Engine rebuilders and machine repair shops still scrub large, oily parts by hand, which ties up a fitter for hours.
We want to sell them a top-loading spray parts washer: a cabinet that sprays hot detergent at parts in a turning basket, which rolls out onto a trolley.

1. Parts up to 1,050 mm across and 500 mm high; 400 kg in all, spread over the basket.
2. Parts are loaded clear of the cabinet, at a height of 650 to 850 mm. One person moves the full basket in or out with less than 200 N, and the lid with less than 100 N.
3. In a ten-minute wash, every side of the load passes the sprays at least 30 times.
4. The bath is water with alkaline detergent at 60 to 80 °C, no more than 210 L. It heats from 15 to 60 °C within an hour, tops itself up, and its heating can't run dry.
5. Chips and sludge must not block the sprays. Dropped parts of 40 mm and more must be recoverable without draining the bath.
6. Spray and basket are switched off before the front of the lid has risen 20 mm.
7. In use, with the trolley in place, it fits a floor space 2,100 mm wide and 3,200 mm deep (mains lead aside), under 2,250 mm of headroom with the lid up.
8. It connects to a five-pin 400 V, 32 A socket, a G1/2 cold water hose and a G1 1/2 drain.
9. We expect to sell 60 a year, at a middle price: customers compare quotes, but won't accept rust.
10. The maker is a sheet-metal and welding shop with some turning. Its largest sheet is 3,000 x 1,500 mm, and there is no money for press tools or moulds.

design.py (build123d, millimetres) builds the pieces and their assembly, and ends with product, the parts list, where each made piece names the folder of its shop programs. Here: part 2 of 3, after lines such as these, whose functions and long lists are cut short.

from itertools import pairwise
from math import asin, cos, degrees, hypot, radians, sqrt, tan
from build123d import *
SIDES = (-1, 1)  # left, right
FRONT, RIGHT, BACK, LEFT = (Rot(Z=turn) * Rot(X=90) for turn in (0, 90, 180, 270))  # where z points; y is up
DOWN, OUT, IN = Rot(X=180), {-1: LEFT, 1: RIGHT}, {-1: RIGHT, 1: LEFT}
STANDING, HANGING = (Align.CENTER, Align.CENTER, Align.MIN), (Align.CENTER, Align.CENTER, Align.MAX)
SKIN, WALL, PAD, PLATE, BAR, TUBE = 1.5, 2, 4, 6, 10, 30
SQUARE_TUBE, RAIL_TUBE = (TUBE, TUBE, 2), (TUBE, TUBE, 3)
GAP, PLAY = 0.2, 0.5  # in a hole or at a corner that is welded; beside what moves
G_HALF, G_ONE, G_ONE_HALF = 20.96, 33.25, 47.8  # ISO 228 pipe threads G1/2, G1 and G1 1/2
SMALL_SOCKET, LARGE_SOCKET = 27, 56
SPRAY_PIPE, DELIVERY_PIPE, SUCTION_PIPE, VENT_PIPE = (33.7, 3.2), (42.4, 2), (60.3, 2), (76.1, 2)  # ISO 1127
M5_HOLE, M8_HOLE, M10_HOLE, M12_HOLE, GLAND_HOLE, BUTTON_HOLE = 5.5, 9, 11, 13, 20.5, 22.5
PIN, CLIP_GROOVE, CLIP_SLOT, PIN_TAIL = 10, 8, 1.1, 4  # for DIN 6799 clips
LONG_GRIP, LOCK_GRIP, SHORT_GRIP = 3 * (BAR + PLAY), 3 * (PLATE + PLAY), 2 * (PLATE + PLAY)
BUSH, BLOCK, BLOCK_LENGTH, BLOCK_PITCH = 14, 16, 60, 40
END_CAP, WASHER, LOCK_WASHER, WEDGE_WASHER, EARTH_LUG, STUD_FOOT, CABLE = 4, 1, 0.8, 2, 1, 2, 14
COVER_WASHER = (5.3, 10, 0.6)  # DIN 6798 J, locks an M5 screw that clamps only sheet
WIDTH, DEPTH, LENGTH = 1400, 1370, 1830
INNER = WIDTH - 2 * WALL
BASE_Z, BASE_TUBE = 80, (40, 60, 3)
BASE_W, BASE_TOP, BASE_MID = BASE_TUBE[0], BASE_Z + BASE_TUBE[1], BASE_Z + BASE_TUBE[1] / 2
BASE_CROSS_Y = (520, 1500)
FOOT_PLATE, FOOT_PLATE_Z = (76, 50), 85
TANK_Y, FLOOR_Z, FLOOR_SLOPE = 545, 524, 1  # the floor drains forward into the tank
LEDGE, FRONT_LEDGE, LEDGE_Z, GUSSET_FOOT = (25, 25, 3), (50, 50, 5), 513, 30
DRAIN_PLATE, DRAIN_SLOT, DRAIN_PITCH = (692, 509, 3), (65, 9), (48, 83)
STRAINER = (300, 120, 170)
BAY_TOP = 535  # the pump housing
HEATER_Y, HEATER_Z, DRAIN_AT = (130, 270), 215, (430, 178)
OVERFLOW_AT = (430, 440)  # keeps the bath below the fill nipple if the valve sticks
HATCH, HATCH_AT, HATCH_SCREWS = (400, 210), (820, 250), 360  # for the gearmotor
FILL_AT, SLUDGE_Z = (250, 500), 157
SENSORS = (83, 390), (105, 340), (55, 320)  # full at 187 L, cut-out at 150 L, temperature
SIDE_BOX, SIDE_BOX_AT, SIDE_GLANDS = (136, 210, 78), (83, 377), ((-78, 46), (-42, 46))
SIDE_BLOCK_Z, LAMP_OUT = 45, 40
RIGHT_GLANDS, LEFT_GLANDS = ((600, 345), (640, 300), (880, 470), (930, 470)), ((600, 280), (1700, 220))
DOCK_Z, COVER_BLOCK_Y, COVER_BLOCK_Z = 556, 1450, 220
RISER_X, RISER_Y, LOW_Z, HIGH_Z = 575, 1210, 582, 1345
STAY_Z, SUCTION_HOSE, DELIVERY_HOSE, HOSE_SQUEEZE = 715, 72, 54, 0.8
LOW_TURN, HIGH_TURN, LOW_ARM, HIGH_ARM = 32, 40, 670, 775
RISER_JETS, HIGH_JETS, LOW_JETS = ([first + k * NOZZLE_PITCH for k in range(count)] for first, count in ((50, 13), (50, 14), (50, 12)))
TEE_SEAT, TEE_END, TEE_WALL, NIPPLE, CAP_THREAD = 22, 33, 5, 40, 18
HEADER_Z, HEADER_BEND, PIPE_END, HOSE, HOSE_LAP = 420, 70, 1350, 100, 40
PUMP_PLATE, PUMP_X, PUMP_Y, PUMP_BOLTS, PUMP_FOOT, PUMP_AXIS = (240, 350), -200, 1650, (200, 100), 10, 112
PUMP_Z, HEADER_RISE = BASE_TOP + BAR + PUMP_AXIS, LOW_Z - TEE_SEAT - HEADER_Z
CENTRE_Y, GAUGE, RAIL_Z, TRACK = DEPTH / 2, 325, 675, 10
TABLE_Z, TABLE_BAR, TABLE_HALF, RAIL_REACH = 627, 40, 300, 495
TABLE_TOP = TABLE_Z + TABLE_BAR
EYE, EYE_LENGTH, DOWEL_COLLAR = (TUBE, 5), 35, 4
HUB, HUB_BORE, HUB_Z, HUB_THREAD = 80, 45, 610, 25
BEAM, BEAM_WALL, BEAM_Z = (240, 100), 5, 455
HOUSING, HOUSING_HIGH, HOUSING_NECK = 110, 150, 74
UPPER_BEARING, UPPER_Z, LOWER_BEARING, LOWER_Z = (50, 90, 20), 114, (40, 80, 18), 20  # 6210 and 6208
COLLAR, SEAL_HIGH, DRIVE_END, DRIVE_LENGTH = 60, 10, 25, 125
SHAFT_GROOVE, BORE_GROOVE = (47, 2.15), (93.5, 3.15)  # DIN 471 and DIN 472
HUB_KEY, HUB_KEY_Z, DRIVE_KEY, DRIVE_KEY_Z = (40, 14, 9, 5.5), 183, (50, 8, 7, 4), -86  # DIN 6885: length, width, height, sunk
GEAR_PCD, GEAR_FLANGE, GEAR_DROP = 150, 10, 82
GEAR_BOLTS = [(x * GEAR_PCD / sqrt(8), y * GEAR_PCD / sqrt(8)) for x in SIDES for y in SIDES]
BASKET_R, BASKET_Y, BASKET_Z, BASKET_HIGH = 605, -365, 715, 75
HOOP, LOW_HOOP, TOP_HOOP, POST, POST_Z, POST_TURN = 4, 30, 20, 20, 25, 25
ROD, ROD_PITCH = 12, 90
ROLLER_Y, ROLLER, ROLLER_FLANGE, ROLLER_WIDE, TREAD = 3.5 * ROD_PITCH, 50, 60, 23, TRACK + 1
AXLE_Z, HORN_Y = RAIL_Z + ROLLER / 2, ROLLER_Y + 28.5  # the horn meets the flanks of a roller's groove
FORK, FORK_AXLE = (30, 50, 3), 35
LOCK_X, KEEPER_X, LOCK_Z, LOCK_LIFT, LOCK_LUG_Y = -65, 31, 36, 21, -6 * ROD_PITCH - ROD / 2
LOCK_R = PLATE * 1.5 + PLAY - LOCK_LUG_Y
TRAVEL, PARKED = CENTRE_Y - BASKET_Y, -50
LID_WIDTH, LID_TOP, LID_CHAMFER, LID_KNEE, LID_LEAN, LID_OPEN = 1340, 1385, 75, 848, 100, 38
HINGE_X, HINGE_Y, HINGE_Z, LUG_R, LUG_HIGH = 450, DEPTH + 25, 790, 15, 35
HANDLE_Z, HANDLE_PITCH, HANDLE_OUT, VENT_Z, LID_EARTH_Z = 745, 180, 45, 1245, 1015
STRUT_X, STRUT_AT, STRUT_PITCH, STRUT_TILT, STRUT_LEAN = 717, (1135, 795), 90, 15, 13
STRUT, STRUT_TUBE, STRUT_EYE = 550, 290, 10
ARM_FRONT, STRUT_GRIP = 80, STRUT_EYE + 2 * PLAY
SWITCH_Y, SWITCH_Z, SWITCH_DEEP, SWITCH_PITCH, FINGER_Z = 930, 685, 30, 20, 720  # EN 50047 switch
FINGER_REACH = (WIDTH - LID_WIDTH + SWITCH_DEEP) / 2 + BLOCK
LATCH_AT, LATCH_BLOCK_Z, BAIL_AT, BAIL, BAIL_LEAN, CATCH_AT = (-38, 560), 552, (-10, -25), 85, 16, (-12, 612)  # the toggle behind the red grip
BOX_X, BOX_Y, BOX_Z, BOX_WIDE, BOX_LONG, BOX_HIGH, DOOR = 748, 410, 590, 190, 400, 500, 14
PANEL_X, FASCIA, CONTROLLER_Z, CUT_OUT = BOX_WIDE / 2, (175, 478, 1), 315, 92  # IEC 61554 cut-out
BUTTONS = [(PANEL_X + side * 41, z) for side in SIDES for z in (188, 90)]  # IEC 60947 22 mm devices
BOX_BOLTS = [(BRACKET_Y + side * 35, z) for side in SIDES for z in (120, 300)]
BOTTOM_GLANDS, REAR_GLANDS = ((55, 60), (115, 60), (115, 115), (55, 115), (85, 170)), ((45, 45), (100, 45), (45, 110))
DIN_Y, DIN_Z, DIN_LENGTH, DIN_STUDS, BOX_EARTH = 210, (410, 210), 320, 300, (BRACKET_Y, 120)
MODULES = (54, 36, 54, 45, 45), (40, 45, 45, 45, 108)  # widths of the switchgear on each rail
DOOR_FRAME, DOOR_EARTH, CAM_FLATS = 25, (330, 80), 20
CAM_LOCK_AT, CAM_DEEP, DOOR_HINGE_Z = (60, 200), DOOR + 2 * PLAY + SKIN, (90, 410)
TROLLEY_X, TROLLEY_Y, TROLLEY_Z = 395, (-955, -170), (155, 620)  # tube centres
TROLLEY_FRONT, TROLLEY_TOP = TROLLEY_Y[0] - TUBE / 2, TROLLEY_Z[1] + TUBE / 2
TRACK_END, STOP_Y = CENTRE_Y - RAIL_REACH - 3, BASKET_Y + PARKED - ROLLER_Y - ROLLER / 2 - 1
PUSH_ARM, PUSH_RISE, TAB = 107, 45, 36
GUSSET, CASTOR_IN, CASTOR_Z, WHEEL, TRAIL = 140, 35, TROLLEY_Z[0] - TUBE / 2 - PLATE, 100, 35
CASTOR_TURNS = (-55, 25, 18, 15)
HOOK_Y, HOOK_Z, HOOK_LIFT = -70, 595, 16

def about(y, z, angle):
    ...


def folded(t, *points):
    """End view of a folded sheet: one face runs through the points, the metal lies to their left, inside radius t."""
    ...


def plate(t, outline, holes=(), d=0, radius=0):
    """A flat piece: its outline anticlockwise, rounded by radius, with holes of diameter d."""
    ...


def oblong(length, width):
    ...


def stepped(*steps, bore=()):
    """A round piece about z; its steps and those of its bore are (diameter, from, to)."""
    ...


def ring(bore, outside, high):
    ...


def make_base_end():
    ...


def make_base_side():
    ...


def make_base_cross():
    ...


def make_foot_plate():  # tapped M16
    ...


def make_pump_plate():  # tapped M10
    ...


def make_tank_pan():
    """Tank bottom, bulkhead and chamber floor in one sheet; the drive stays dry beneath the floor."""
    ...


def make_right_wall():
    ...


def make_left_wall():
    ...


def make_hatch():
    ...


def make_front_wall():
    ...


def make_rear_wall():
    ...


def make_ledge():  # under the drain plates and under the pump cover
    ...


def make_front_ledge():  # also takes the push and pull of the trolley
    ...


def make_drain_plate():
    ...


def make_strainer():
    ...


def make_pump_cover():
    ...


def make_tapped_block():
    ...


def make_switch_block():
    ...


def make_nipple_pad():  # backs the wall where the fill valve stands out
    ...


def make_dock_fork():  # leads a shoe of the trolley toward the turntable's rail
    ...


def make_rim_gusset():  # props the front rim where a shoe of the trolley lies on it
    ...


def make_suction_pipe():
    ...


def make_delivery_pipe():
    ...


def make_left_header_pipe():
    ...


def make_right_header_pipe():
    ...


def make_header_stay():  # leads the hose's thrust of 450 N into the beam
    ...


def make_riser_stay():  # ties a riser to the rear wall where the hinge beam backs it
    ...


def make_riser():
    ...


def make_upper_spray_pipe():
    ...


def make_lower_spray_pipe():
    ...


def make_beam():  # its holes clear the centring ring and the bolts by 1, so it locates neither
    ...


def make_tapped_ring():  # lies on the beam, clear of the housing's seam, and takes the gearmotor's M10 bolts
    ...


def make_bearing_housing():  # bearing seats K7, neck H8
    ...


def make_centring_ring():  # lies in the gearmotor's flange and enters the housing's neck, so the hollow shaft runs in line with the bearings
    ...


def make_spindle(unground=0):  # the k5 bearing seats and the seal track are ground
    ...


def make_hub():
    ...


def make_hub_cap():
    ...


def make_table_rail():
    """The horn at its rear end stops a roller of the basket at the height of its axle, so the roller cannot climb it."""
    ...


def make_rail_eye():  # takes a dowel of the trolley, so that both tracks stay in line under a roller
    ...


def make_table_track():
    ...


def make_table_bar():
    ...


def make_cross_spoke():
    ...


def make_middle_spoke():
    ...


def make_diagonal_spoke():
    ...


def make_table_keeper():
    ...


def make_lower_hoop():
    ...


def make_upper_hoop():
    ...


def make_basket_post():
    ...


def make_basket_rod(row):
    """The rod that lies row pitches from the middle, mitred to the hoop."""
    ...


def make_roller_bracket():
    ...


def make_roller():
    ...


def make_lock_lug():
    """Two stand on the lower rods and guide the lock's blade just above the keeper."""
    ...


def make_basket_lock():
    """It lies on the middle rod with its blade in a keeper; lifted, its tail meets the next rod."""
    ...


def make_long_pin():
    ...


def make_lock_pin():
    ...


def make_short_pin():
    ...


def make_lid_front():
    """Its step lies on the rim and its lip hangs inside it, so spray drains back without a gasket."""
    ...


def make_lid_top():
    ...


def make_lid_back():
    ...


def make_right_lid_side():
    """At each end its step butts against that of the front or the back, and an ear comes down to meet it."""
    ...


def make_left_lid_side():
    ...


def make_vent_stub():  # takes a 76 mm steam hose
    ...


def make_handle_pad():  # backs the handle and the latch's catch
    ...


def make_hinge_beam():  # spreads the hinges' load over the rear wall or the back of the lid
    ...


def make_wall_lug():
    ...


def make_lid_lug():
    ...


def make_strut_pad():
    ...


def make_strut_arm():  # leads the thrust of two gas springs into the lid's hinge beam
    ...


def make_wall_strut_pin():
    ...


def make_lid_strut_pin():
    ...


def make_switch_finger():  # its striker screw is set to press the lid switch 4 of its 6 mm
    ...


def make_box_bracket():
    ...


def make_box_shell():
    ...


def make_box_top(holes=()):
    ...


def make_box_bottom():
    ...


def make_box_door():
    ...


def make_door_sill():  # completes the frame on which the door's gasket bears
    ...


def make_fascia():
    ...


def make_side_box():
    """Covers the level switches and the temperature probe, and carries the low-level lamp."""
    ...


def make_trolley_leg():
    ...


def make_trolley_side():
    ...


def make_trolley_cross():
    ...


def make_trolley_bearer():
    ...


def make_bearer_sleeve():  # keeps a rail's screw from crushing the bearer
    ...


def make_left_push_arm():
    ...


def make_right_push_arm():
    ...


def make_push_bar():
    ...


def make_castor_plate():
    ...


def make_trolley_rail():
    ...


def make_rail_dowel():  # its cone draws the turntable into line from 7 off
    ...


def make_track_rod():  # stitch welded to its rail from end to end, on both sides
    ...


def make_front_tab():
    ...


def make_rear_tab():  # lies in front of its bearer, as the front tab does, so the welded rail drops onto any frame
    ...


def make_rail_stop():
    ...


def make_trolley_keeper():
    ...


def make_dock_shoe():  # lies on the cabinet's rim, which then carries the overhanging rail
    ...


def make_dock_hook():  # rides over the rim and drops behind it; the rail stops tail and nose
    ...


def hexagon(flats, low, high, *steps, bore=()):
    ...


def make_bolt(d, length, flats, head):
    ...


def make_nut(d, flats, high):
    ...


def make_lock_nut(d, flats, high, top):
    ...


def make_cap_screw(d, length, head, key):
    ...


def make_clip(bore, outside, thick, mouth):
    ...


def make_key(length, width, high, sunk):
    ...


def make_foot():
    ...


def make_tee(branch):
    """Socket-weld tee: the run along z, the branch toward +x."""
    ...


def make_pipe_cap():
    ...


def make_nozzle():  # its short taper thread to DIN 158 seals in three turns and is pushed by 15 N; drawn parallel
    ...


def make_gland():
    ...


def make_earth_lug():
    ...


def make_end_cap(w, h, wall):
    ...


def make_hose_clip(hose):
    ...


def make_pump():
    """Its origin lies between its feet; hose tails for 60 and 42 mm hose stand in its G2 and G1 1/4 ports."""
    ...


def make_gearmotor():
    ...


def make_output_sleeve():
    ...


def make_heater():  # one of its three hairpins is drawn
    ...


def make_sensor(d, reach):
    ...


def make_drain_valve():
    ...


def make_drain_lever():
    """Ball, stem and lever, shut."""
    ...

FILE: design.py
def make_lid_switch():
    """EN 50047 form B; its origin lies between its screws."""
    with BuildPart() as p:
        with Locations((0, -22.5)):
            Box(31, 55, SWITCH_DEEP, align=STANDING)
        with Locations(Pos(Z=SWITCH_DEEP / 2) * Rot(X=-90)):
            add(stepped((22, -72, 12)))  # from the cable gland to the head
            add(stepped((12.2, -2, 8), (8.2, 8, 12)), mode=Mode.SUBTRACT)
        with GridLocations(SWITCH_PITCH, 0, 2, 1):
            Hole(4.3 / 2)
    return p.part


def make_switchgear(width, high):
    """A module that clips on a 35 mm rail to EN 60715."""
    with BuildPart() as p:
        with Locations((0, 0, 4)):
            Box(width, 80, high, align=STANDING)
        Box(width, 28, 7.5, align=STANDING, mode=Mode.SUBTRACT)
        with Locations((0, 0, 7)):
            Box(width, 35, 1, mode=Mode.SUBTRACT)
    return p.part


def make_din_rail():
    with BuildPart() as p:
        with BuildSketch(Plane.YZ):
            add(folded(1, (-17.5, 6.5), (-13.5, 6.5), (-13.5, 0), (13.5, 0), (13.5, 6.5), (17.5, 6.5)))
        extrude(amount=DIN_LENGTH / 2, both=True)
        with GridLocations(DIN_STUDS, 0, 2, 1):
            Hole(M5_HOLE / 2)
    return p.part




def make_fill_valve():  # G1/2 at both ends
    with BuildPart() as p:
        add(hexagon(28, 0, 66, (G_HALF, 66, 80)))
        with Locations((0, 14, 33)):
            Box(42, 12, 42)
            add(BACK * stepped((22, 0, 18), (12, 18, 70)))
        add(stepped((G_HALF, 0, 14), (13, 14, 80)), mode=Mode.SUBTRACT)
    return p.part


def make_valve_coil():
    with BuildPart() as p:
        Box(40, 36, 46, align=STANDING)
        fillet(p.edges().filter_by(Axis.Z), 5)
        Hole(6)
    return p.part


def strut_half(*steps, bore=()):
    with BuildPart() as p:
        add(stepped(*steps, bore=bore))
        Cylinder(10, STRUT_EYE, rotation=(0, 90, 0))
        Cylinder(PIN / 2 + 0.05, STRUT_EYE, rotation=(0, 90, 0), mode=Mode.SUBTRACT)
    return p.part


def make_strut_tube():
    return strut_half((8, -20, 0), (22, -STRUT_TUBE, -20), bore=[(10, -STRUT_TUBE, -25)])


def make_strut_rod():
    return strut_half((8, 0, 15), (10, 15, STRUT - STRUT_TUBE + 40))


def make_handle_end():
    with BuildPart() as p:
        with BuildSketch(Plane.XZ) as view:
            Polygon((-14, 0), (14, 0), (14, 24), (-16, HANDLE_OUT + 14), (-38, HANDLE_OUT + 14), (-38, HANDLE_OUT - 14), (-27, HANDLE_OUT - 14), (-14, 14), align=None)
            fillet(view.vertices().filter_by(lambda v: v.Y > 0 and v.X > -38), 12)
        extrude(amount=14, both=True)
        fillet(p.edges().filter_by(lambda e: abs(e.center().Y) > 13 and e.center().Z > 1 and e.center().X > -37), 7)
        Hole(8 / 2, 18)
        with Locations(Pos(-38, 0, HANDLE_OUT) * LEFT):
            Hole(10, 15)
    return p.part


def make_latch_base():
    """Its origin is the pivot of the lever."""
    back, drop = -LATCH_AT[0] - BLOCK, LATCH_BLOCK_Z - LATCH_AT[1]
    with BuildPart() as p:
        with BuildSketch(Plane.YZ):
            Polygon((-7, -7), (back, -16), (back, 7), (-7, 7), align=None)
        extrude(amount=7, both=True)
        Box(8.4, 60, 60, mode=Mode.SUBTRACT)
        Cylinder(2.5, 14, rotation=(0, 90, 0))
        with Locations(Pos(0, back, drop) * FRONT):
            add(plate(2, oblong(BLOCK_LENGTH, 36), [(side * BLOCK_PITCH / 2, 0) for side in SIDES], M5_HOLE, 4))
    return p.part


def make_latch_lever():
    """Its heel lies on the base with the bail's pivot 1.5 mm past centre."""
    heel = -LATCH_AT[0] - BLOCK - 2
    with BuildPart() as p:
        with BuildSketch(Plane.YZ):
            Circle(7)
            Polygon((-7, 0), (-16, -22), (-16, -75), (-10, -75), (-10, -33), (heel, -25), (heel, -19), (7, 0), align=None)
            for at, d in (((0, 0), 5.1), (BAIL_AT, 4.1)):
                with Locations(at):
                    Circle(d / 2, mode=Mode.SUBTRACT)
        extrude(amount=4, both=True)
    return p.part


def make_latch_grip():
    with BuildPart() as p:
        with Locations((0, -13, -34)):
            Box(13, 10, 44, align=HANGING)
            fillet(p.edges().group_by(Axis.Z)[0] + p.edges().filter_by(Axis.Z), 3)
            Box(8, 6, 41, align=HANGING, mode=Mode.SUBTRACT)
    return p.part


def make_latch_bail():
    with BuildPart() as p:
        with BuildLine(Plane.XZ):
            FilletPolyline((-11, 0), (11, 0), (11, BAIL), (-11, BAIL), radius=5, close=True)
        with BuildSketch(Plane.YZ):
            Circle(2)
        sweep()
    return p.part


def make_latch_catch():
    with BuildPart() as p:
        with BuildSketch(Plane.YZ):
            Polygon((-6, 2), (-6, -6), (10, -10), (10, -2.4), (-2.5, -2.4), (-2.5, 2), align=None)
        extrude(amount=5, both=True)
        with Locations(Pos(Y=-CATCH_AT[0]) * FRONT):
            add(plate(2, oblong(20, 24), radius=3))
    return p.part


def make_controller():
    with BuildPart() as p:
        Box(104, 104, 8, align=STANDING)
        fillet(p.edges().filter_by(Axis.Z), 4)
        Box(CUT_OUT - PLAY, CUT_OUT - PLAY, 75, align=HANGING)
        with Locations((0, 18, 8)):
            Box(84, 46, 2, mode=Mode.SUBTRACT)  # display
        with Locations((0, -27, 8)), GridLocations(44, 16, 2, 2):
            Box(11, 10, 2)  # keys
    return p.part


def make_controller_clamp():
    with BuildPart() as p:
        Box(104, 104, 12, align=HANGING)
        Box(CUT_OUT - PLAY, CUT_OUT - PLAY, 12, align=HANGING, mode=Mode.SUBTRACT)
    return p.part


def make_button():
    with BuildPart() as p:
        add(stepped((22, -45, 0), (38, 0, 9), (30, 9, 15)))
        fillet(p.edges().filter_by(GeomType.CIRCLE).sort_by(Axis.Z)[-1], 2)
    return p.part


def make_selector():
    with BuildPart() as p:
        add(stepped((22, -45, 0), (40, 0, 6), (32, 6, 12)))
        with BuildSketch(Plane.XY.offset(12)), Locations((0, -7)):
            SlotOverall(46, 12, rotation=90)
        extrude(amount=14)
    return p.part


def make_level_lamp():
    with BuildPart() as p:
        add(stepped((22, -35, 0), (26, 0, 3), (18, 3, 12), (30, 12, 30), (8, 30, 46)))
        fillet(p.edges().filter_by(GeomType.CIRCLE).group_by(SortBy.RADIUS)[-1], 5.5)
    return p.part


def make_door_gasket():  # drawn at its free thickness; the locked door squeezes it by a third
    with BuildPart() as p:
        with BuildSketch():
            Rectangle(BOX_LONG - 8, BOX_HIGH - 8)
            offset(amount=-12, mode=Mode.SUBTRACT)
        extrude(amount=20)
    return p.part


def make_cam_lock():
    with BuildPart() as p:
        add(stepped((22, -16, 0), bore=[(12.2, -16, 0)]))
        Box(CAM_FLATS, CAM_FLATS, 16, align=HANGING, mode=Mode.INTERSECT)
        add(stepped((30, 0, 4), bore=[(12.2, 0, 2), (18.2, 2, 4)]))
    return p.part


def make_lock_barrel():
    with BuildPart() as p:
        add(stepped((18, 2, 4), (12, -CAM_DEEP, 2)))
        with Locations((0, 0, 4)):
            Box(2.5, 14, 3, mode=Mode.SUBTRACT)
    return p.part


def make_lock_cam():  # turns behind the flange of the box, and its ramps draw the door onto the gasket
    with BuildPart() as p:
        with BuildSketch(Plane.YZ.offset(10)):
            add(folded(3, (-22, 8), (-7, 0), (7, 0), (22, 8)))
        extrude(amount=-60)
    return p.part


def make_door_hinge(upper):
    with BuildPart() as p:
        add(stepped((10, 0, 30), bore=[(6.1, 0, 22)]) if upper else stepped((10, -30, 0), (6, 0, 20)))
        with Locations((8, -5, 15) if upper else (-8, -5, -15)):
            Box(16, 2, 30)
    return p.part


def make_castor_fork():
    """Its origin is the top of the swivel; the wheel trails toward -y."""
    axle = (-TRAIL, WHEEL / 2 - CASTOR_Z)
    with BuildPart() as p:
        with BuildSketch(Plane.YZ) as view:
            Polygon((-TRAIL - 12, axle[1] - 12), (-TRAIL + 10, axle[1] - 12), (30, -40), (30, -14), (-TRAIL - 8, -14), align=None)
            fillet(view.vertices(), 9)
        extrude(amount=21, both=True)
        with Locations((0, 0, -22)):
            Box(36, 200, 200, align=HANGING, mode=Mode.SUBTRACT)
        add(stepped((66, -18, -6)))
        add(stepped((20.2, -10, -6), (40.2, -15.1, -9.9)), mode=Mode.SUBTRACT)
        with Locations(Pos(0, *axle) * RIGHT):
            Cylinder(5, 42)
            for low in (-27, 21):
                add(hexagon(13, low, low + 6))
    return p.part


def make_castor_wheel():
    with BuildPart() as p:
        Cylinder(WHEEL / 2, 30)
        fillet(p.edges().filter_by(GeomType.CIRCLE), 6)
        with Locations(Pos(Z=10), Pos(Z=-10) * DOWN):
            Cylinder(WHEEL / 2 - 11, 5, align=STANDING, mode=Mode.SUBTRACT)
        Cylinder(13, 35.5)
        Hole(5.05)
    return p.part


def make_brake_pedal():
    with BuildPart() as p:
        with BuildSketch(Plane.YZ):
            add(folded(2.5, (-34, -22), (-62, -22), (-84, -38), (-100, -38), (-108, -62)))
        extrude(amount=17, both=True)
    return p.part


if __name__ == "__main__":
    # Where things stand
    lid = about(HINGE_Y, HINGE_Z, -LID_OPEN)
    drive, table, basket, box = Pos(0, CENTRE_Y, BEAM_Z), Pos(0, CENTRE_Y, TABLE_Z + TABLE_BAR / 2), Pos(0, BASKET_Y, BASKET_Z), Pos(BOX_X, BOX_Y, BOX_Z)

    feet = [Pos(s * (INNER / 2 - BASE_W - FOOT_PLATE[0] / 2), LENGTH / 2 + e * (LENGTH / 2 - BASE_W - FOOT_PLATE[1] / 2)) for e in SIDES for s in SIDES]
    risers = [Pos(s * RISER_X, RISER_Y, LOW_Z) * Rot(Z=-90 - s * HIGH_TURN) for s in SIDES]
    tees = [Pos(s * RISER_X, RISER_Y, LOW_Z) * Rot(Z=-90 - s * LOW_TURN) for s in SIDES]
    high_arms = [at * Pos(Z=HIGH_Z - LOW_Z) * Rot(Y=90) for at in risers]
    low_arms = [at * Pos(X=TEE_SEAT) * Rot(Y=90) * Rot(Z=180) for at in tees]
    risers = [at * Pos(Z=TEE_SEAT) for at in risers]
    arm_ends = [at * Pos(Z=length) for arms, length in ((high_arms, HIGH_ARM), (low_arms, LOW_ARM)) for at in arms]
    jets = [at * Pos(SPRAY_PIPE[0] / 2, 0, z) * RIGHT for pipes, row in ((risers, RISER_JETS), (high_arms, HIGH_JETS), (low_arms, LOW_JETS)) for at in pipes for z in row]
    header = Pos(PUMP_X, RISER_Y, HEADER_Z)
    suction, delivery = (Pos(PUMP_X, PIPE_END - HOSE_LAP, z) * BACK for z in (PUMP_Z, HEADER_Z))
    left_ports = [Pos(-WIDTH / 2 - 18, y, z) * LEFT for y, z in (*((y, HEATER_Z) for y in HEATER_Y), DRAIN_AT, OVERFLOW_AT)]
    sensor_ports = [Pos(WIDTH / 2 + 10, *at) * RIGHT for at in SENSORS]

    fill, sludge_port = Pos(WIDTH / 2 + 38, *FILL_AT) * RIGHT, Pos(0, -4, SLUDGE_Z) * FRONT
    side_box = Pos(WIDTH / 2, *SIDE_BOX_AT)
    lamp = side_box * Pos(LAMP_OUT, 0, SIDE_BOX[1] / 2)
    switch, finger = Pos(WIDTH / 2 + BLOCK, SWITCH_Y, SWITCH_Z) * RIGHT, lid * Pos(LID_WIDTH / 2, SWITCH_Y, FINGER_Z)
    plunger, striker = switch * Pos(Z=SWITCH_DEEP / 2) * Rot(X=-90), finger * Pos(X=FINGER_REACH)
    blocks = [*((Pos(s * (INNER - BLOCK) / 2, COVER_BLOCK_Y, BAY_TOP - WALL) * Rot(Z=90), WALL) for s in SIDES),
              *((Pos(s * (INNER - BLOCK) / 2, LENGTH - WALL, COVER_BLOCK_Z) * BACK * Rot(Z=90), WALL) for s in SIDES),
              (side_box * Pos(BLOCK / 2, SIDE_BOX[0] / 2 - SKIN, SIDE_BLOCK_Z) * BACK * Rot(Z=90), SKIN), (Pos(0, -BLOCK, LATCH_BLOCK_Z) * FRONT, 2),
              (side_box * Pos(BLOCK / 2, 0, SKIN - SIDE_BOX[1] / 2) * DOWN * Rot(Z=90), SKIN),
              *((Pos(-INNER / 2, *HATCH_AT) * Pos(Y=e * HATCH_SCREWS / 2) * LEFT * Rot(Z=90), 2 * WALL) for e in SIDES)]
    cover_seats = [at * Pos(s * BLOCK_PITCH / 2, 0, t) for at, t in blocks for s in SIDES]
    hinges = [Pos(s * HINGE_X, HINGE_Y, HINGE_Z) for s in SIDES]
    hinge_beams = [on * Pos(0, DEPTH + BASE_W / 2, HINGE_Z + e * (LUG_HIGH + BASE_TUBE[1] / 2)) for on, e in zip((Location(), lid), SIDES)]
    strut_head = lid * Pos(0, *STRUT_AT) * Rot(X=STRUT_TILT)
    strut_foot = Pos((Rot(X=-STRUT_LEAN) * Pos(Z=-STRUT)).position) * strut_head
    heads, heels = ([(s, Pos((at * Pos(s * STRUT_X, e * STRUT_PITCH / 2)).position)) for s in SIDES for e in SIDES] for at in (strut_head, strut_foot))
    arms = [strut_head * Pos(s * (LID_WIDTH + TUBE) / 2, -ARM_FRONT) * BACK for s in SIDES]
    rails = [Pos(s * GAUGE, TRACK_END - DOWEL_COLLAR, TROLLEY_TOP + TUBE / 2) * FRONT for s in SIDES]
    latch = Pos(0, *LATCH_AT)
    axles = [(s, Pos(s * GAUGE, BASKET_Y + e * ROLLER_Y, AXLE_Z)) for e in SIDES for s in SIDES]
    lock, hook = basket * Pos(LOCK_X, LOCK_LUG_Y, LOCK_Z) * FRONT, Pos(GAUGE - PLATE / 2, HOOK_Y, HOOK_Z) * RIGHT
    long_pins = [*(at * OUT[s] * Pos(Z=-1.5 * BAR - PLAY) for s, at in zip(SIDES, hinges)), *(at * IN[s] * Pos(Z=-FORK[0] / 2) for s, at in axles)]
    strut_pins = [at * OUT[s] * Pos(Z=-STRUT_GRIP / 2) for s, at in heels + heads]
    clips = [at * Pos(Z=grip) * Rot(Z=90) for pins, grip in ((long_pins, LONG_GRIP), ([lock], LOCK_GRIP), ([hook], SHORT_GRIP), (strut_pins, STRUT_GRIP)) for at in pins]
    panel = box * FRONT * Pos(Z=FASCIA[2])
    door = box * Pos(X=BOX_WIDE + 1 + DOOR)
    cam_lock = door * Pos(0, *CAM_LOCK_AT) * RIGHT
    door_hinges = [box * Pos(BOX_WIDE - 4.5, BOX_LONG + 6, z) for z in DOOR_HINGE_Z]
    din_rails = [box * Pos(SKIN, DIN_Y, z) * RIGHT for z in DIN_Z]
    (supply, fuse, *branches), (strip, *contactors, breaker) = (
        [rail * Pos(X=sum(row[:k]) + k + (wide + 1 - sum(row) - len(row)) / 2) for k, wide in enumerate(row)] for rail, row in zip(din_rails, MODULES))
    box_glands = [*(box * Pos(at) * DOWN for at in BOTTOM_GLANDS), *(box * Pos(x, BOX_LONG, z) * BACK for x, z in REAR_GLANDS)]
    side_glands = [side_box * Pos(x, SIDE_BOX[0] / 2, z) * BACK for z, x in SIDE_GLANDS]
    wall_glands = [Pos(s * WIDTH / 2, *at) * OUT[s] for s, places in ((1, RIGHT_GLANDS), (-1, LEFT_GLANDS)) for at in places]
    plug = Pos(-900, LENGTH + 100, 35) * BACK
    earths = [box * Pos(SKIN, *BOX_EARTH) * RIGHT, lid * Pos(0, DEPTH, LID_EARTH_Z) * BACK,
              hinge_beams[0] * Pos(Y=BASE_W / 2 + STUD_FOOT) * BACK * Rot(Z=180), door * Pos(-SKIN - STUD_FOOT, *DOOR_EARTH) * LEFT * Rot(Z=-90)]
    handle = lid * Pos(Z=HANDLE_Z) * FRONT
    sealed = [earths[1] * Pos(Z=-SKIN) * DOWN, *(handle * Pos(s * HANDLE_PITCH / 2, 0, -SKIN - PAD) * DOWN for s in SIDES)]
    motor_bolts = [*(Pos(PUMP_X + x, PUMP_Y + y, BASE_TOP + BAR + PUMP_FOOT) for x, y in oblong(*PUMP_BOLTS)),
                   *(drive * Pos(*at, -BEAM_WALL - GEAR_FLANGE) * DOWN for at in GEAR_BOLTS)]
    box_bolts = [box * Pos(SKIN, *at) * RIGHT for at in BOX_BOLTS]
    rail_screws = [Pos(s * GAUGE, y - TUBE / 2 - PLATE, TROLLEY_Z[1]) * FRONT for y in TROLLEY_Y for s in SIDES]
    push = Pos(0, TROLLEY_FRONT, TROLLEY_TOP - TUBE / 2 / cos(radians(PUSH_RISE))) * Rot(X=90 - PUSH_RISE)
    corners = [Pos(s * (TROLLEY_X - CASTOR_IN), y - e * CASTOR_IN, CASTOR_Z) for e, y in zip(SIDES, TROLLEY_Y) for s in SIDES]
    castors = [at * Rot(Z=turn) for at, turn in zip(corners, CASTOR_TURNS)]
    wheels = [at * Pos(0, -TRAIL, WHEEL / 2 - CASTOR_Z) * RIGHT for at in castors]

    def each(piece, places):
        return [at * piece for at in places]

    def rods(row):
        """Lengthwise rods below, crosswise rods on them."""
        turns = (0, 180, 90, 270) if row else (0, 90)
        return each(make_basket_rod(row), [basket * Rot(Z=turn) * Pos(row * ROD_PITCH, 0, ROD * (1.5 if turn % 180 else 0.5)) * FRONT for turn in turns])

    def spokes(*turns):
        return [table * Rot(Z=turn) * Pos(X=HUB / 2) * RIGHT * Rot(Z=180 * (turn % 180 < 90)) for turn in turns]

    assembly = Compound(children=[
        *each(make_base_end(), [Pos(-INNER / 2, y, BASE_MID) * RIGHT for y in (BASE_W / 2, LENGTH - BASE_W / 2)]),  # Base end
        *each(make_base_side(), [Pos(s * (INNER - BASE_W) / 2, BASE_W, BASE_MID) * BACK for s in SIDES]),  # Base side
        *each(make_base_cross(), [Pos(BASE_W - INNER / 2, y, BASE_MID) * RIGHT for y in BASE_CROSS_Y]),  # Base cross
        *each(make_foot_plate(), [at * Pos(Z=FOOT_PLATE_Z) for at in feet]),  # Foot plate
        *each(make_foot(), feet),  # Foot
        *each(stepped((92, 0, 5)), feet),  # Foot sole
        *each(make_nut(16, 24, 14.8), [at * Pos(Z=FOOT_PLATE_Z) * DOWN for at in feet]),  # Foot nut
        Location() * make_tank_pan(),  # Tank pan-1
        Pos(X=-WIDTH / 2) * make_left_wall(),  # Left wall-1
        Pos(X=WIDTH / 2) * make_right_wall(),  # Right wall-1
        Location() * make_front_wall(),  # Front wall-1
        Location() * make_rear_wall(),  # Rear wall-1
        Pos(-INNER / 2, WALL, LEDGE_Z) * RIGHT * Rot(Z=-90) * make_front_ledge(),  # Front ledge-1
        *each(make_ledge(), [Pos(s * INNER / 2, *at) * IN[s] * Rot(Z=-90) for s, *at in ((1, TANK_Y - WALL, LEDGE_Z), (-1, DEPTH, BAY_TOP - WALL))]),  # Ledge
        *each(make_drain_plate(), [Pos(s * (DRAIN_PLATE[0] / 2 + 1), (GUSSET_FOOT + TANK_Y - WALL) / 2, LEDGE_Z) for s in SIDES]),  # Drain plate
        Pos(PUMP_X, TANK_Y - WALL - STRAINER[1], BASE_TOP + WALL) * BACK * make_strainer(),  # Strainer-1
        *each(make_dock_fork(), [Pos(s * GAUGE, 0, DOCK_Z) for s in SIDES]),  # Dock fork
        *each(make_rim_gusset(), [Pos(X=s * GAUGE - PLATE / 2) * RIGHT for s in SIDES]),  # Rim gusset
        *each(make_tapped_block(), [at for at, _ in blocks]),  # Tapped block
        Pos(-WIDTH / 2, *HATCH_AT) * LEFT * make_hatch(),  # Hatch-1
        Location() * make_pump_cover(),  # Pump cover-1
        *each(ring(*COVER_WASHER), cover_seats),  # Cover washer
        *each(make_cap_screw(5, 12, 8.5, 4), [at * Pos(Z=COVER_WASHER[2]) for at in cover_seats]),  # Cover screw
        Pos(PUMP_X, PUMP_Y, BASE_TOP) * make_pump_plate(),  # Pump plate-1
        Pos(PUMP_X, PUMP_Y, BASE_TOP + BAR) * make_pump(),  # Pump-1
        *each(ring(10.7, 16.6, WEDGE_WASHER), motor_bolts),  # Wedge washer
        *each(make_bolt(10, 25, 16, 6.4), [at * Pos(Z=WEDGE_WASHER) for at in motor_bolts[:4]]),  # Pump bolt
        Pos(PUMP_X, PIPE_END, PUMP_Z) * FRONT * make_suction_pipe(),  # Suction pipe-1
        Pos(PUMP_X, PIPE_END, HEADER_Z) * FRONT * make_delivery_pipe(),  # Delivery pipe-1
        suction * ring(60, SUCTION_HOSE, HOSE),  # Suction hose-1
        delivery * ring(42, DELIVERY_HOSE, HOSE),  # Delivery hose-1
        *each(make_hose_clip(SUCTION_HOSE), [suction * Pos(Z=z) for z in (14, HOSE - 26)]),  # Suction clip
        *each(make_hose_clip(DELIVERY_HOSE), [delivery * Pos(Z=z) for z in (14, HOSE - 26)]),  # Delivery clip
        header * RIGHT * make_tee(DELIVERY_PIPE),  # Header tee-1
        header * Rot(Z=180) * make_left_header_pipe(),  # Left header pipe-1
        header * make_right_header_pipe(),  # Right header pipe-1
        Pos(PUMP_X, CENTRE_Y + BEAM[0] / 2, HEADER_Z) * BACK * make_header_stay(),  # Header stay-1
        *each(make_riser_stay(), [Pos(s * RISER_X, RISER_Y, STAY_Z - s * PLATE / 2) * Rot(Y=90 - 90 * s) for s in SIDES]),  # Riser stay
        *each(make_tee(SPRAY_PIPE), tees),  # Riser tee
        *each(make_riser(), risers),  # Riser
        *each(make_upper_spray_pipe(), high_arms),  # Upper spray pipe
        *each(make_lower_spray_pipe(), low_arms),  # Lower spray pipe
        *each(ring(26, G_ONE, NIPPLE), arm_ends),  # Pipe nipple
        *each(make_pipe_cap(), [at * Pos(Z=NIPPLE - CAP_THREAD) for at in arm_ends]),  # Pipe cap
        *each(make_nozzle(), jets),  # Nozzle
        *each(ring(G_ONE_HALF, LARGE_SOCKET, 24), [at * DOWN for at in left_ports]),  # Large socket
        *each(make_heater(), left_ports[:2]),  # Heater
        left_ports[2] * make_drain_valve(),  # Drain valve-1
        left_ports[2] * Pos(Z=45) * make_drain_lever(),  # Drain lever-1
        *each(ring(G_HALF, SMALL_SOCKET, 16), [at * DOWN for at in (*sensor_ports, sludge_port)]),  # Small socket
        sludge_port * make_bolt(G_HALF, 12, 22, 8),  # Sludge plug-1
        *each(make_sensor(17, 90), sensor_ports[:2]),  # Level switch
        sensor_ports[2] * make_sensor(6, 120),  # Temperature probe-1
        fill * Pos(Z=14) * DOWN * ring(15, G_HALF, 60),  # Fill nipple-1
        Pos(INNER / 2, *FILL_AT) * LEFT * make_nipple_pad(),  # Nipple pad-1
        fill * make_fill_valve(),  # Fill valve-1
        fill * Pos(0, 32, 33) * BACK * make_valve_coil(),  # Valve coil-1
        side_box * Pos(X=SIDE_BOX[2]) * LEFT * make_side_box(),  # Side box-1
        lamp * make_level_lamp(),  # Level lamp-1
        drive * make_beam(),  # Beam-1
        drive * make_tapped_ring(),  # Tapped ring-1
        drive * make_bearing_housing(),  # Bearing housing-1
        drive * make_centring_ring(),  # Centring ring-1
        drive * make_spindle(),  # Spindle-1
        drive * Pos(Z=UPPER_Z) * ring(UPPER_BEARING[0], 70, UPPER_BEARING[2]),  # Upper inner ring-1
        drive * Pos(Z=UPPER_Z) * ring(70, *UPPER_BEARING[1:]),  # Upper outer ring-1
        drive * Pos(Z=LOWER_Z) * ring(LOWER_BEARING[0], 60, LOWER_BEARING[2]),  # Lower inner ring-1
        drive * Pos(Z=LOWER_Z) * ring(60, *LOWER_BEARING[1:]),  # Lower outer ring-1
        drive * Pos(Z=UPPER_Z) * DOWN * make_clip(SHAFT_GROOVE[0], 57, 2, 6),  # Shaft circlip-1
        drive * Pos(Z=UPPER_Z + UPPER_BEARING[2]) * make_clip(79, BORE_GROOVE[0], 3, 16),  # Bore circlip-1
        drive * Pos(Z=HOUSING_HIGH - SEAL_HIGH) * ring(COLLAR, UPPER_BEARING[1], SEAL_HIGH),  # Shaft seal-1
        drive * Pos(HUB_BORE / 2, 0, HUB_KEY_Z) * make_key(*HUB_KEY),  # Hub key-1
        drive * Pos(DRIVE_END / 2, 0, DRIVE_KEY_Z) * make_key(*DRIVE_KEY),  # Drive key-1
        *each(make_bolt(10, 30, 16, 6.4), [at * Pos(Z=WEDGE_WASHER) for at in motor_bolts[4:]]),  # Gearmotor bolt
        drive * Pos(Z=-BEAM_WALL) * make_gearmotor(),  # Gearmotor-1
        drive * Pos(Z=-BEAM_WALL - GEAR_DROP) * make_output_sleeve(),  # Output sleeve-1
        Pos(0, CENTRE_Y, HUB_Z) * make_hub(),  # Hub-1
        Pos(0, CENTRE_Y, TABLE_TOP) * make_hub_cap(),  # Hub cap-1
        Pos(0, CENTRE_Y, TABLE_TOP + BAR) * ring(M12_HOLE, 20.5, WASHER),  # Hub washer-1
        Pos(0, CENTRE_Y, TABLE_TOP + BAR + WASHER) * make_bolt(12, 30, 18, 7.5),  # Hub bolt-1
        *each(make_cross_spoke(), spokes(180, 0)),  # Cross spoke
        *each(make_middle_spoke(), spokes(270, 90)),  # Middle spoke
        *each(make_diagonal_spoke(), spokes(225, 315, 135, 45)),  # Diagonal spoke

        *each(make_table_bar(), [table * Pos(BAR / 2 - GAUGE, e * TABLE_HALF) * RIGHT for e in SIDES]),  # Table bar
        *each(make_table_rail(), [Pos(s * GAUGE - BAR / 2, CENTRE_Y, TABLE_Z) * RIGHT for s in SIDES]),  # Table rail

        *each(make_table_track(), [Pos(s * GAUGE, CENTRE_Y + HORN_Y, RAIL_Z - TRACK / 2) * FRONT for s in SIDES]),  # Table track
        *each(make_rail_eye(), [Pos(s * GAUGE, CENTRE_Y - RAIL_REACH, TROLLEY_TOP + TUBE / 2) * BACK for s in SIDES]),  # Rail eye
        Pos(KEEPER_X + PLATE / 2, CENTRE_Y - LOCK_R, RAIL_Z) * LEFT * make_table_keeper(),  # Table keeper-1
        basket * make_lower_hoop(),  # Lower hoop-1
        basket * Pos(Z=BASKET_HIGH - TOP_HOOP) * make_upper_hoop(),  # Upper hoop-1
        *each(make_basket_post(), [basket * at * Pos(Z=(BASKET_HIGH + POST_Z) / 2) * LEFT for at in PolarLocations(BASKET_R - HOOP - 0.1, 6, POST_TURN)]),  # Basket post
        *rods(0),  # Basket rod A
        *rods(1),  # Basket rod B
        *rods(2),  # Basket rod C
        *rods(3),  # Basket rod D
        *rods(4),  # Basket rod E
        *rods(5),  # Basket rod F
        *rods(6),  # Basket rod G
        *each(make_roller_bracket(), [at * Pos(Z=FORK_AXLE) * Rot(X=-90) for _, at in axles]),  # Roller bracket
        *each(make_roller(), [at * RIGHT for _, at in axles]),  # Roller
        *each(ring(PIN, BUSH + 0.04, 20), [at * RIGHT * Pos(Z=-10) for _, at in axles]),  # Roller bush
        *each(make_lock_lug(), [lock, lock * Pos(Z=2 * (PLATE + PLAY))]),  # Lock lug
        lock * Pos(Z=PLATE + PLAY) * make_basket_lock(),  # Basket lock-1
        *each(make_long_pin(), long_pins),  # Long pin
        lock * make_lock_pin(),  # Lock pin-1
        hook * make_short_pin(),  # Short pin-1
        *each(make_clip(CLIP_GROOVE, 16, 1, 7), clips),  # Pin clip
        lid * make_lid_front(),  # Lid front-1
        lid * make_lid_top(),  # Lid top-1
        lid * make_lid_back(),  # Lid back-1
        lid * Pos(X=-LID_WIDTH / 2) * make_left_lid_side(),  # Left lid side-1
        lid * Pos(X=LID_WIDTH / 2) * make_right_lid_side(),  # Right lid side-1
        lid * Pos(0, DEPTH, VENT_Z) * BACK * make_vent_stub(),  # Vent stub-1
        handle * Pos(Z=-SKIN - PAD) * make_handle_pad(),  # Handle pad-1
        *each(make_hinge_beam(), [at * Pos(X=-WIDTH / 2) * RIGHT for at in hinge_beams]),  # Hinge beam
        *each(make_end_cap(*BASE_TUBE), [at * Pos(X=s * WIDTH / 2) * OUT[s] for at in hinge_beams for s in SIDES]),  # Large end cap
        *each(make_wall_lug(), [at * Pos(X=s * (BAR + PLAY)) * RIGHT for at in hinges for s in SIDES]),  # Wall lug
        *each(make_lid_lug(), [lid * at * RIGHT * Rot(Z=180) for at in hinges]),  # Lid lug
        *each(ring(PIN, BUSH + 0.04, BAR), [at * RIGHT * Pos(Z=-BAR / 2) for at in hinges]),  # Hinge bush
        *each(make_strut_pad(), [strut_foot * Pos(X=s * WIDTH / 2) * OUT[s] for s in SIDES]),  # Strut pad
        *each(make_strut_arm(), arms),  # Strut arm
        *each(make_end_cap(*SQUARE_TUBE), [at * DOWN for at in arms]),  # Small end cap
        *each(make_wall_strut_pin(), strut_pins[:4]),  # Wall strut pin
        *each(make_lid_strut_pin(), strut_pins[4:]),  # Lid strut pin
        *each(make_strut_rod(), [at * Rot(X=-STRUT_LEAN) for _, at in heels]),  # Strut rod
        *each(make_strut_tube(), [at * Rot(X=-STRUT_LEAN) for _, at in heads]),  # Strut tube
        *each(make_handle_end(), [handle * at for at in PolarLocations(HANDLE_PITCH / 2, 2)]),  # Handle end
        handle * Pos(Z=HANDLE_OUT) * RIGHT * stepped((20, 23 - HANDLE_PITCH / 2, HANDLE_PITCH / 2 - 23)),  # Handle bar-1
        latch * make_latch_base(),  # Latch base-1
        latch * make_latch_lever(),  # Latch lever-1
        latch * make_latch_grip(),  # Latch grip-1
        latch * Pos(0, *BAIL_AT) * Rot(X=-BAIL_LEAN) * make_latch_bail(),  # Latch bail-1
        lid * Pos(0, *CATCH_AT) * make_latch_catch(),  # Latch catch-1
        finger * make_switch_finger(),  # Switch finger-1
        striker * Pos(Z=-14) * DOWN * make_bolt(8, 30, 13, 5.3),  # Striker screw-1
        switch * make_switch_block(),  # Switch block-1
        switch * make_lid_switch(),  # Lid switch-1
        *each(make_cap_screw(4, 40, 7, 3), [switch * Pos(s * SWITCH_PITCH / 2, 0, SWITCH_DEEP) for s in SIDES]),  # Switch screw
        plunger * stepped((12, 4, 8), (8, 8, 20)),  # Switch plunger-1
        box * make_box_bracket(),  # Box bracket-1
        box * make_box_shell(),  # Box shell-1
        box * make_box_bottom(),  # Box bottom-1
        box * Pos(Z=BOX_HIGH - SKIN) * make_box_top(),  # Box top-1
        door * Pos(0, BOX_LONG / 2, BOX_HIGH / 2) * LEFT * make_box_door(),  # Box door-1
        door * Pos(-SKIN, BOX_LONG / 2, BOX_HIGH / 2) * LEFT * make_door_gasket(),  # Door gasket-1
        *each(make_door_sill(), [box * Pos(BOX_WIDE, BOX_LONG / 2, BOX_HIGH / 2 + e * ((BOX_HIGH - DOOR_FRAME) / 2 - SKIN)) * LEFT for e in SIDES]),  # Door sill
        *each(make_door_hinge(False), door_hinges),  # Box hinge
        *each(make_door_hinge(True), door_hinges),  # Door hinge
        cam_lock * make_cam_lock(),  # Cam lock-1
        cam_lock * make_lock_barrel(),  # Lock barrel-1
        cam_lock * Pos(Z=-CAM_DEEP) * DOWN * make_lock_cam(),  # Lock cam-1
        box * FRONT * make_fascia(),  # Fascia-1
        panel * Pos(PANEL_X, CONTROLLER_Z) * make_controller(),  # Controller-1
        box * FRONT * Pos(PANEL_X, CONTROLLER_Z, -SKIN) * make_controller_clamp(),  # Controller clamp-1
        panel * Pos(BUTTONS[0]) * make_button(),  # Start button-1
        panel * Pos(BUTTONS[1]) * make_button(),  # Stop button-1
        *each(make_selector(), [panel * Pos(at) for at in BUTTONS[2:]]),  # Selector
        *each(make_nut(22, 27, 5), [at * Pos(Z=-SKIN) * DOWN for at in (*(box * FRONT * Pos(at) for at in BUTTONS), lamp, cam_lock)]),  # Panel nut
        *each(stepped((5, 0, 10)), [at * Pos(s * DIN_STUDS / 2, 0, -SKIN) for at in din_rails for s in SIDES]),  # Rail stud
        *each(make_din_rail(), din_rails),  # DIN rail
        *each(make_nut(5, 8, 4.7), [at * Pos(s * DIN_STUDS / 2, 0, 1) for at in din_rails for s in SIDES]),  # Stud nut
        supply * make_switchgear(MODULES[0][0], 90),  # Power supply-1
        fuse * make_switchgear(MODULES[0][1], 65),  # Control fuse-1
        branches[0] * make_switchgear(MODULES[0][2], 70),  # Heater breaker-1
        branches[1] * make_switchgear(MODULES[0][3], 80),  # Pump breaker-1
        branches[2] * make_switchgear(MODULES[0][4], 80),  # Drive breaker-1
        strip * make_switchgear(MODULES[1][0], 65),  # Terminal strip-1
        *each(make_switchgear(MODULES[1][1], 95), contactors),  # Contactor
        breaker * make_switchgear(MODULES[1][4], 70),  # Breaker-1
        *each(make_gland(), box_glands + side_glands + wall_glands),  # Gland
        *each(make_nut(20, 24, 5), [at * Pos(Z=-t) * DOWN for places, t in ((box_glands + side_glands, SKIN), (wall_glands, WALL)) for at in places]),  # Gland nut
        plug * stepped((40, 0, 50), (70, 50, 130), (57, 130, 175)),  # Mains plug-1
        *each(ring(8.7, 14, WASHER), sealed),  # Bonded seal
        *each(make_bolt(8, 16, 13, 5.3), [*box_bolts, earths[0] * Pos(Z=-SKIN - PAD) * DOWN, sealed[0] * Pos(Z=WASHER)]),  # Bolt
        *each(make_bolt(8, 20, 13, 5.3), [at * Pos(Z=WASHER) for at in sealed[1:]]),  # Handle bolt
        *each(make_cap_screw(8, 50, 13, 6), rail_screws),  # Rail screw
        *each(make_lock_nut(8, 13, 6.8, 9.2), [at * Pos(Z=-grip) * DOWN for bolts, grip in ((box_bolts, SKIN + PAD), (rail_screws, PLATE + TUBE)) for at in bolts]),  # Lock nut
        *each(stepped((15, -STUD_FOOT, 0), (8, 0, 16)), earths[2:]),  # Earth stud
        *each(ring(8.4, 15, LOCK_WASHER), earths),  # Lock washer
        *each(make_earth_lug(), [at * Pos(Z=LOCK_WASHER) for at in earths]),  # Earth lug
        *each(make_nut(8, 13, 6.8), [*(at * Pos(Z=LOCK_WASHER + EARTH_LUG) for at in earths), striker * DOWN, striker * Pos(Z=PAD)]),  # Nut
        *each(make_trolley_leg(), [Pos(s * TROLLEY_X, y, TROLLEY_Z[0]) * Rot(Z=-90 * e) for e, y in zip(SIDES, TROLLEY_Y) for s in SIDES]),  # Trolley leg
        *each(make_trolley_side(), [Pos(s * TROLLEY_X, TROLLEY_Y[0], z) * BACK * Rot(Z=-90 * e) for e, z in zip(SIDES, TROLLEY_Z) for s in SIDES]),  # Trolley side
        *each(make_trolley_cross(), [Pos(TUBE / 2 - TROLLEY_X, y, TROLLEY_Z[0]) * RIGHT for y in TROLLEY_Y]),  # Trolley cross
        *each(make_trolley_bearer(), [Pos(TUBE / 2 - TROLLEY_X, y, TROLLEY_Z[1]) * RIGHT for y in TROLLEY_Y]),  # Trolley bearer
        *each(make_bearer_sleeve(), [at * Pos(Z=-PLATE - TUBE) for at in rail_screws]),  # Bearer sleeve
        push * Pos(X=-TROLLEY_X) * make_left_push_arm(),  # Left push arm-1
        push * Pos(X=TROLLEY_X) * make_right_push_arm(),  # Right push arm-1
        push * Pos(-TROLLEY_X, 0, PUSH_ARM) * Rot(Y=90) * make_push_bar(),  # Push bar-1
        *each(make_castor_plate(), [at * Rot(Z=turn) for at, turn in zip(corners, (0, 90, 270, 180))]),  # Castor plate
        *each(stepped((40, -15, -10), (20, -10, -6), (62, -6, 0), (12, 0, 22)), corners),  # Castor stem
        *each(make_castor_fork(), castors),  # Castor fork
        *each(make_castor_wheel(), wheels),  # Castor wheel
        *each(make_brake_pedal(), castors[:2]),  # Brake pedal
        *each(make_lock_nut(12, 18, 10.8, 14.4), [at * Pos(Z=PLATE) for at in corners]),  # Castor nut
        *each(make_trolley_rail(), rails),  # Trolley rail
        *each(make_rail_dowel(), [at * DOWN for at in rails]),  # Rail dowel
        *each(make_track_rod(), [Pos(s * GAUGE, TRACK_END, RAIL_Z - TRACK / 2) * FRONT for s in SIDES]),  # Track rod
        *each(make_front_tab(), [Pos(s * GAUGE, TROLLEY_FRONT, TROLLEY_Z[1]) * FRONT for s in SIDES]),  # Front tab
        *each(make_rear_tab(), [at * Pos(Z=-PLATE) for at in rail_screws[2:]]),  # Rear tab
        *each(make_rail_stop(), [Pos(s * GAUGE - PLATE / 2, STOP_Y, RAIL_Z) * RIGHT for s in SIDES]),  # Rail stop
        *each(make_dock_shoe(), [Pos(s * GAUGE - PLATE / 2, HOOK_Y, HOOK_Z) * RIGHT for s in SIDES]),  # Dock shoe
        hook * Pos(Z=PLATE + PLAY) * make_dock_hook(),  # Dock hook-1
        Pos(KEEPER_X - PLATE / 2, BASKET_Y + PARKED - LOCK_R, RAIL_Z) * RIGHT * make_trolley_keeper(),  # Trolley keeper-1
    ])

    def n(name, *numbers):
        """The names of these copies of a piece."""
        return [f"{name}-{k}" for k in numbers]

    def upto(name, last, first=1):
        return n(name, *range(first, last + 1))

    def made(material, finish, names):
        return {name: {"folder": name.lower().replace(" ", "_"), "material": material, "finish": finish} for name in names.split(", ")}

    def bought(what, finish, *threads, **more):
        """A thread is (male, diameter, pitch, from z, to z)."""
        return {"bought": what, "finish": finish, **more,
                "threads": [{"male": male, "d": d, "pitch": pitch, "from": [0, 0, a], "to": [0, 0, b]} for male, d, pitch, a, b in threads]}

    def joined(how, one, *others):
        return [[other, one, how] for other in others]

    def paired(how, ones, others):
        return [[a, b, how] for a, b in zip(ones, others, strict=True)]

    def hinge(name, on, at, axis=None, **more):
        return {"name": name, "type": "hinge", "on": on, "moves": name, "at": at.position, "axis": axis or at.z_axis.direction, **more}

    def slide(name, on, at, axis, span, **more):
        return {**hinge(name, on, at, axis, **more), "type": "slide", "range": span}

    def put(copies, way, travel):
        """way is a direction, or a place whose z axis gives it."""
        return {"put": copies if isinstance(copies, list) else [copies], "from": way.z_axis.direction if isinstance(way, Location) else way, "travel": travel}

    def lead(copies, *path):
        return {"put": copies if isinstance(copies, list) else [copies], "path": path}

    def put_each(copies, places, travel, way=Location()):
        return [put(copy, at * way, travel) for copy, at in zip(copies, places, strict=True)]

    def screw_on(way, travel, *numbers):
        return [put(n(name, *numbers), way, travel) for name in ("Cover washer", "Cover screw")]

    def group(name, first, *steps):
        return {"group": name, "steps": [{"put": first if isinstance(first, list) else [first]}, *steps]}

    def cable(d, *places, finish="black rubber", **beyond):
        """It passes each place along that place's z axis; beyond names another body and the places on it."""
        return {"d": d, "finish": finish, "through": [[body, at.position, at.z_axis.direction] for body, ats in {"frame": places, **beyond}.items() for at in ats]}

    def top(module, x=0, out=45):
        """A terminal of a module on the rail, pointing out of it."""
        return module * Pos(x, 40, out) * BACK

    def bottom(module, x=0, out=45):
        return top(module * Rot(Z=180), -x, out)

    def latched(lever, y):
        pivot = (latch * Rot(X=lever) * Pos(0, *BAIL_AT)).position
        return {"move": {"latch": lever, "bail": BAIL_LEAN - lever - degrees(asin((y - pivot.Y) / BAIL))}, "seconds": 0.15}

    UP = Location()
    buttons = [panel * Pos(*at, -45) * DOWN for at in BUTTONS]
    controller = [panel * Pos(PANEL_X, CONTROLLER_Z, -75) * at * DOWN for at in GridLocations(60, 0, 2, 1)]
    heaters = [at * Pos(Z=50) for at in left_ports[:2]]
    lugs = [at * Pos(0, -20, LOCK_WASHER + 3.5) * FRONT for at in earths]
    inox, steel, earth = "stainless steel 304", "stainless steel", "#8fb31d plastic"
    gas_spring = "gas spring 22/10, 550 long, stroke 220, 350 N, with eyes"
    toggle = "stainless latch toggle clamp with adjustable U-bolt, 160 kg"
    castor = "swivel castor 100 mm, 200 kg, M12 stem (the outer two with brake)"
    gearmotor = "helical worm gearmotor 400 V 180 W, 4.7 rpm, 25 mm hollow shaft with torque limiter set to 60 Nm"
    ball_valve, fill_valve = "stainless ball valve G1 1/2", "solenoid valve G1/2, normally shut, 24 V 8 W"

    limit_switch, foot, pull = "limit switch EN 50047 with sprung plunger, IP67", "levelling foot M16, 95 across", "tubular handle, 180 centres, M8 brass inserts"
    upper_bearing, lower_bearing = "stainless ball bearing 6210-2RS", "stainless ball bearing 6208-2RS"
    lower_rods = ["Basket rod A-1", *(name for row in "BCDEFG" for name in n(f"Basket rod {row}", 1, 2))]
    upper_rods = ["Basket rod A-2", *(name for row in "BCDEFG" for name in n(f"Basket rod {row}", 3, 4))]

    walls, sides, feeds, push_arms = ([f"{hand} {name}-1" for hand in ("Left", "Right")] for name in ("wall", "lid side", "header pipe", "push arm"))
    panels = ["Lid front-1", "Lid top-1", "Lid back-1"]
    upper_gear = ["Power supply-1", "Control fuse-1", "Heater breaker-1", "Pump breaker-1", "Drive breaker-1"]
    lower_gear = ["Terminal strip-1", *upto("Contactor", 3), "Breaker-1"]
    leaning = (Rot(X=-STRUT_LEAN)).z_axis.direction
    withdrawn = -450
    loaded = {"basket": TRAVEL, "trolley": withdrawn}

    product = {
        "name": "Spray parts washer with roll-out basket and trolley",
        "yearly": 60,
        "pieces": {
            **made(inox, steel, "Base end, Base side, Base cross, Foot plate, Pump plate, Tank pan, Left wall, Right wall, Front wall, Rear wall, Ledge"),
            **made(inox, steel, "Drain plate, Strainer, Dock fork, Rim gusset, Tapped block, Pump cover, Side box, Box bracket, Beam, Bearing housing, Spindle"),
            **made(inox, steel, "Front ledge, Hatch, Switch block, Nipple pad, Header stay, Riser stay, Tapped ring, Centring ring, Rail eye, Lock pin, Handle pad"),
            **made(inox, steel, "Suction pipe, Delivery pipe, Left header pipe, Right header pipe, Riser, Upper spray pipe, Lower spray pipe"),
            **made(inox, steel, "Hub, Hub cap, Cross spoke, Middle spoke, Diagonal spoke, Table bar, Table rail, Table track, Table keeper"),
            **made(inox, steel, "Lower hoop, Upper hoop, Basket post, Roller bracket, Roller, Lock lug, Basket lock, Long pin, Short pin, Dock hook"),
            **made(inox, steel, ", ".join(f"Basket rod {row}" for row in "ABCDEFG")),
            **made(inox, steel, "Lid front, Lid top, Lid back, Left lid side, Right lid side, Vent stub, Switch finger"),
            **made(inox, steel, "Hinge beam, Wall lug, Lid lug, Strut pad, Strut arm, Wall strut pin, Lid strut pin"),
            **made("steel DC01", "#cfd0d0 paint", "Box shell, Box bottom, Box top, Box door, Door sill"),
            **made(inox, steel, "Trolley rail, Rail dowel, Track rod, Front tab, Rear tab, Rail stop, Dock shoe"),
            **made("aluminium 5052-H32", "#ee7d12 paint", "Fascia"),
            **made("mild steel S235", "#a4abb3 paint", "Trolley leg, Trolley side, Trolley cross, Trolley bearer, Left push arm, Right push arm, Push bar, Castor plate"),
            **made("mild steel S235", "#a4abb3 paint", "Bearer sleeve, Trolley keeper"),
            "Foot": bought(foot, "chrome", (True, 16, 2, 37, 115)),
            "Foot sole": bought(foot, "black rubber"),
            "Pump": bought("stainless centrifugal pump 400 V 2200 W, 210 L/min at 3 bar, with hose tails", "#2c4f8c paint", grams=24000),
            "Suction hose": bought("reinforced hose, bore 60, 100 C", "black rubber", material="rubber NBR"),
            "Delivery hose": bought("reinforced hose, bore 42, 10 bar, 100 C", "black rubber", material="rubber NBR"),
            "Suction clip": bought("worm-drive hose clip 60-80", steel),
            "Delivery clip": bought("worm-drive hose clip 40-60", steel),
            "Header tee": bought("socket-weld tee DN25 x DN32", steel, material=inox),
            "Riser tee": bought("socket-weld tee DN25", steel, material=inox),
            "Pipe nipple": bought("weld nipple G1", steel, (True, G_ONE, 2.309, NIPPLE - 24, NIPPLE), material=inox),
            "Pipe cap": bought("pipe cap G1", steel, (False, G_ONE, 2.309, 0, CAP_THREAD), material=inox),
            "Nozzle": bought("spray nozzle M8x1 taper, orifice 1.9", steel, (True, 8, 1, 0, -5), material=inox),
            "Large socket": bought("weld socket G1 1/2", steel, (False, G_ONE_HALF, 2.309, 0, 24), material=inox),
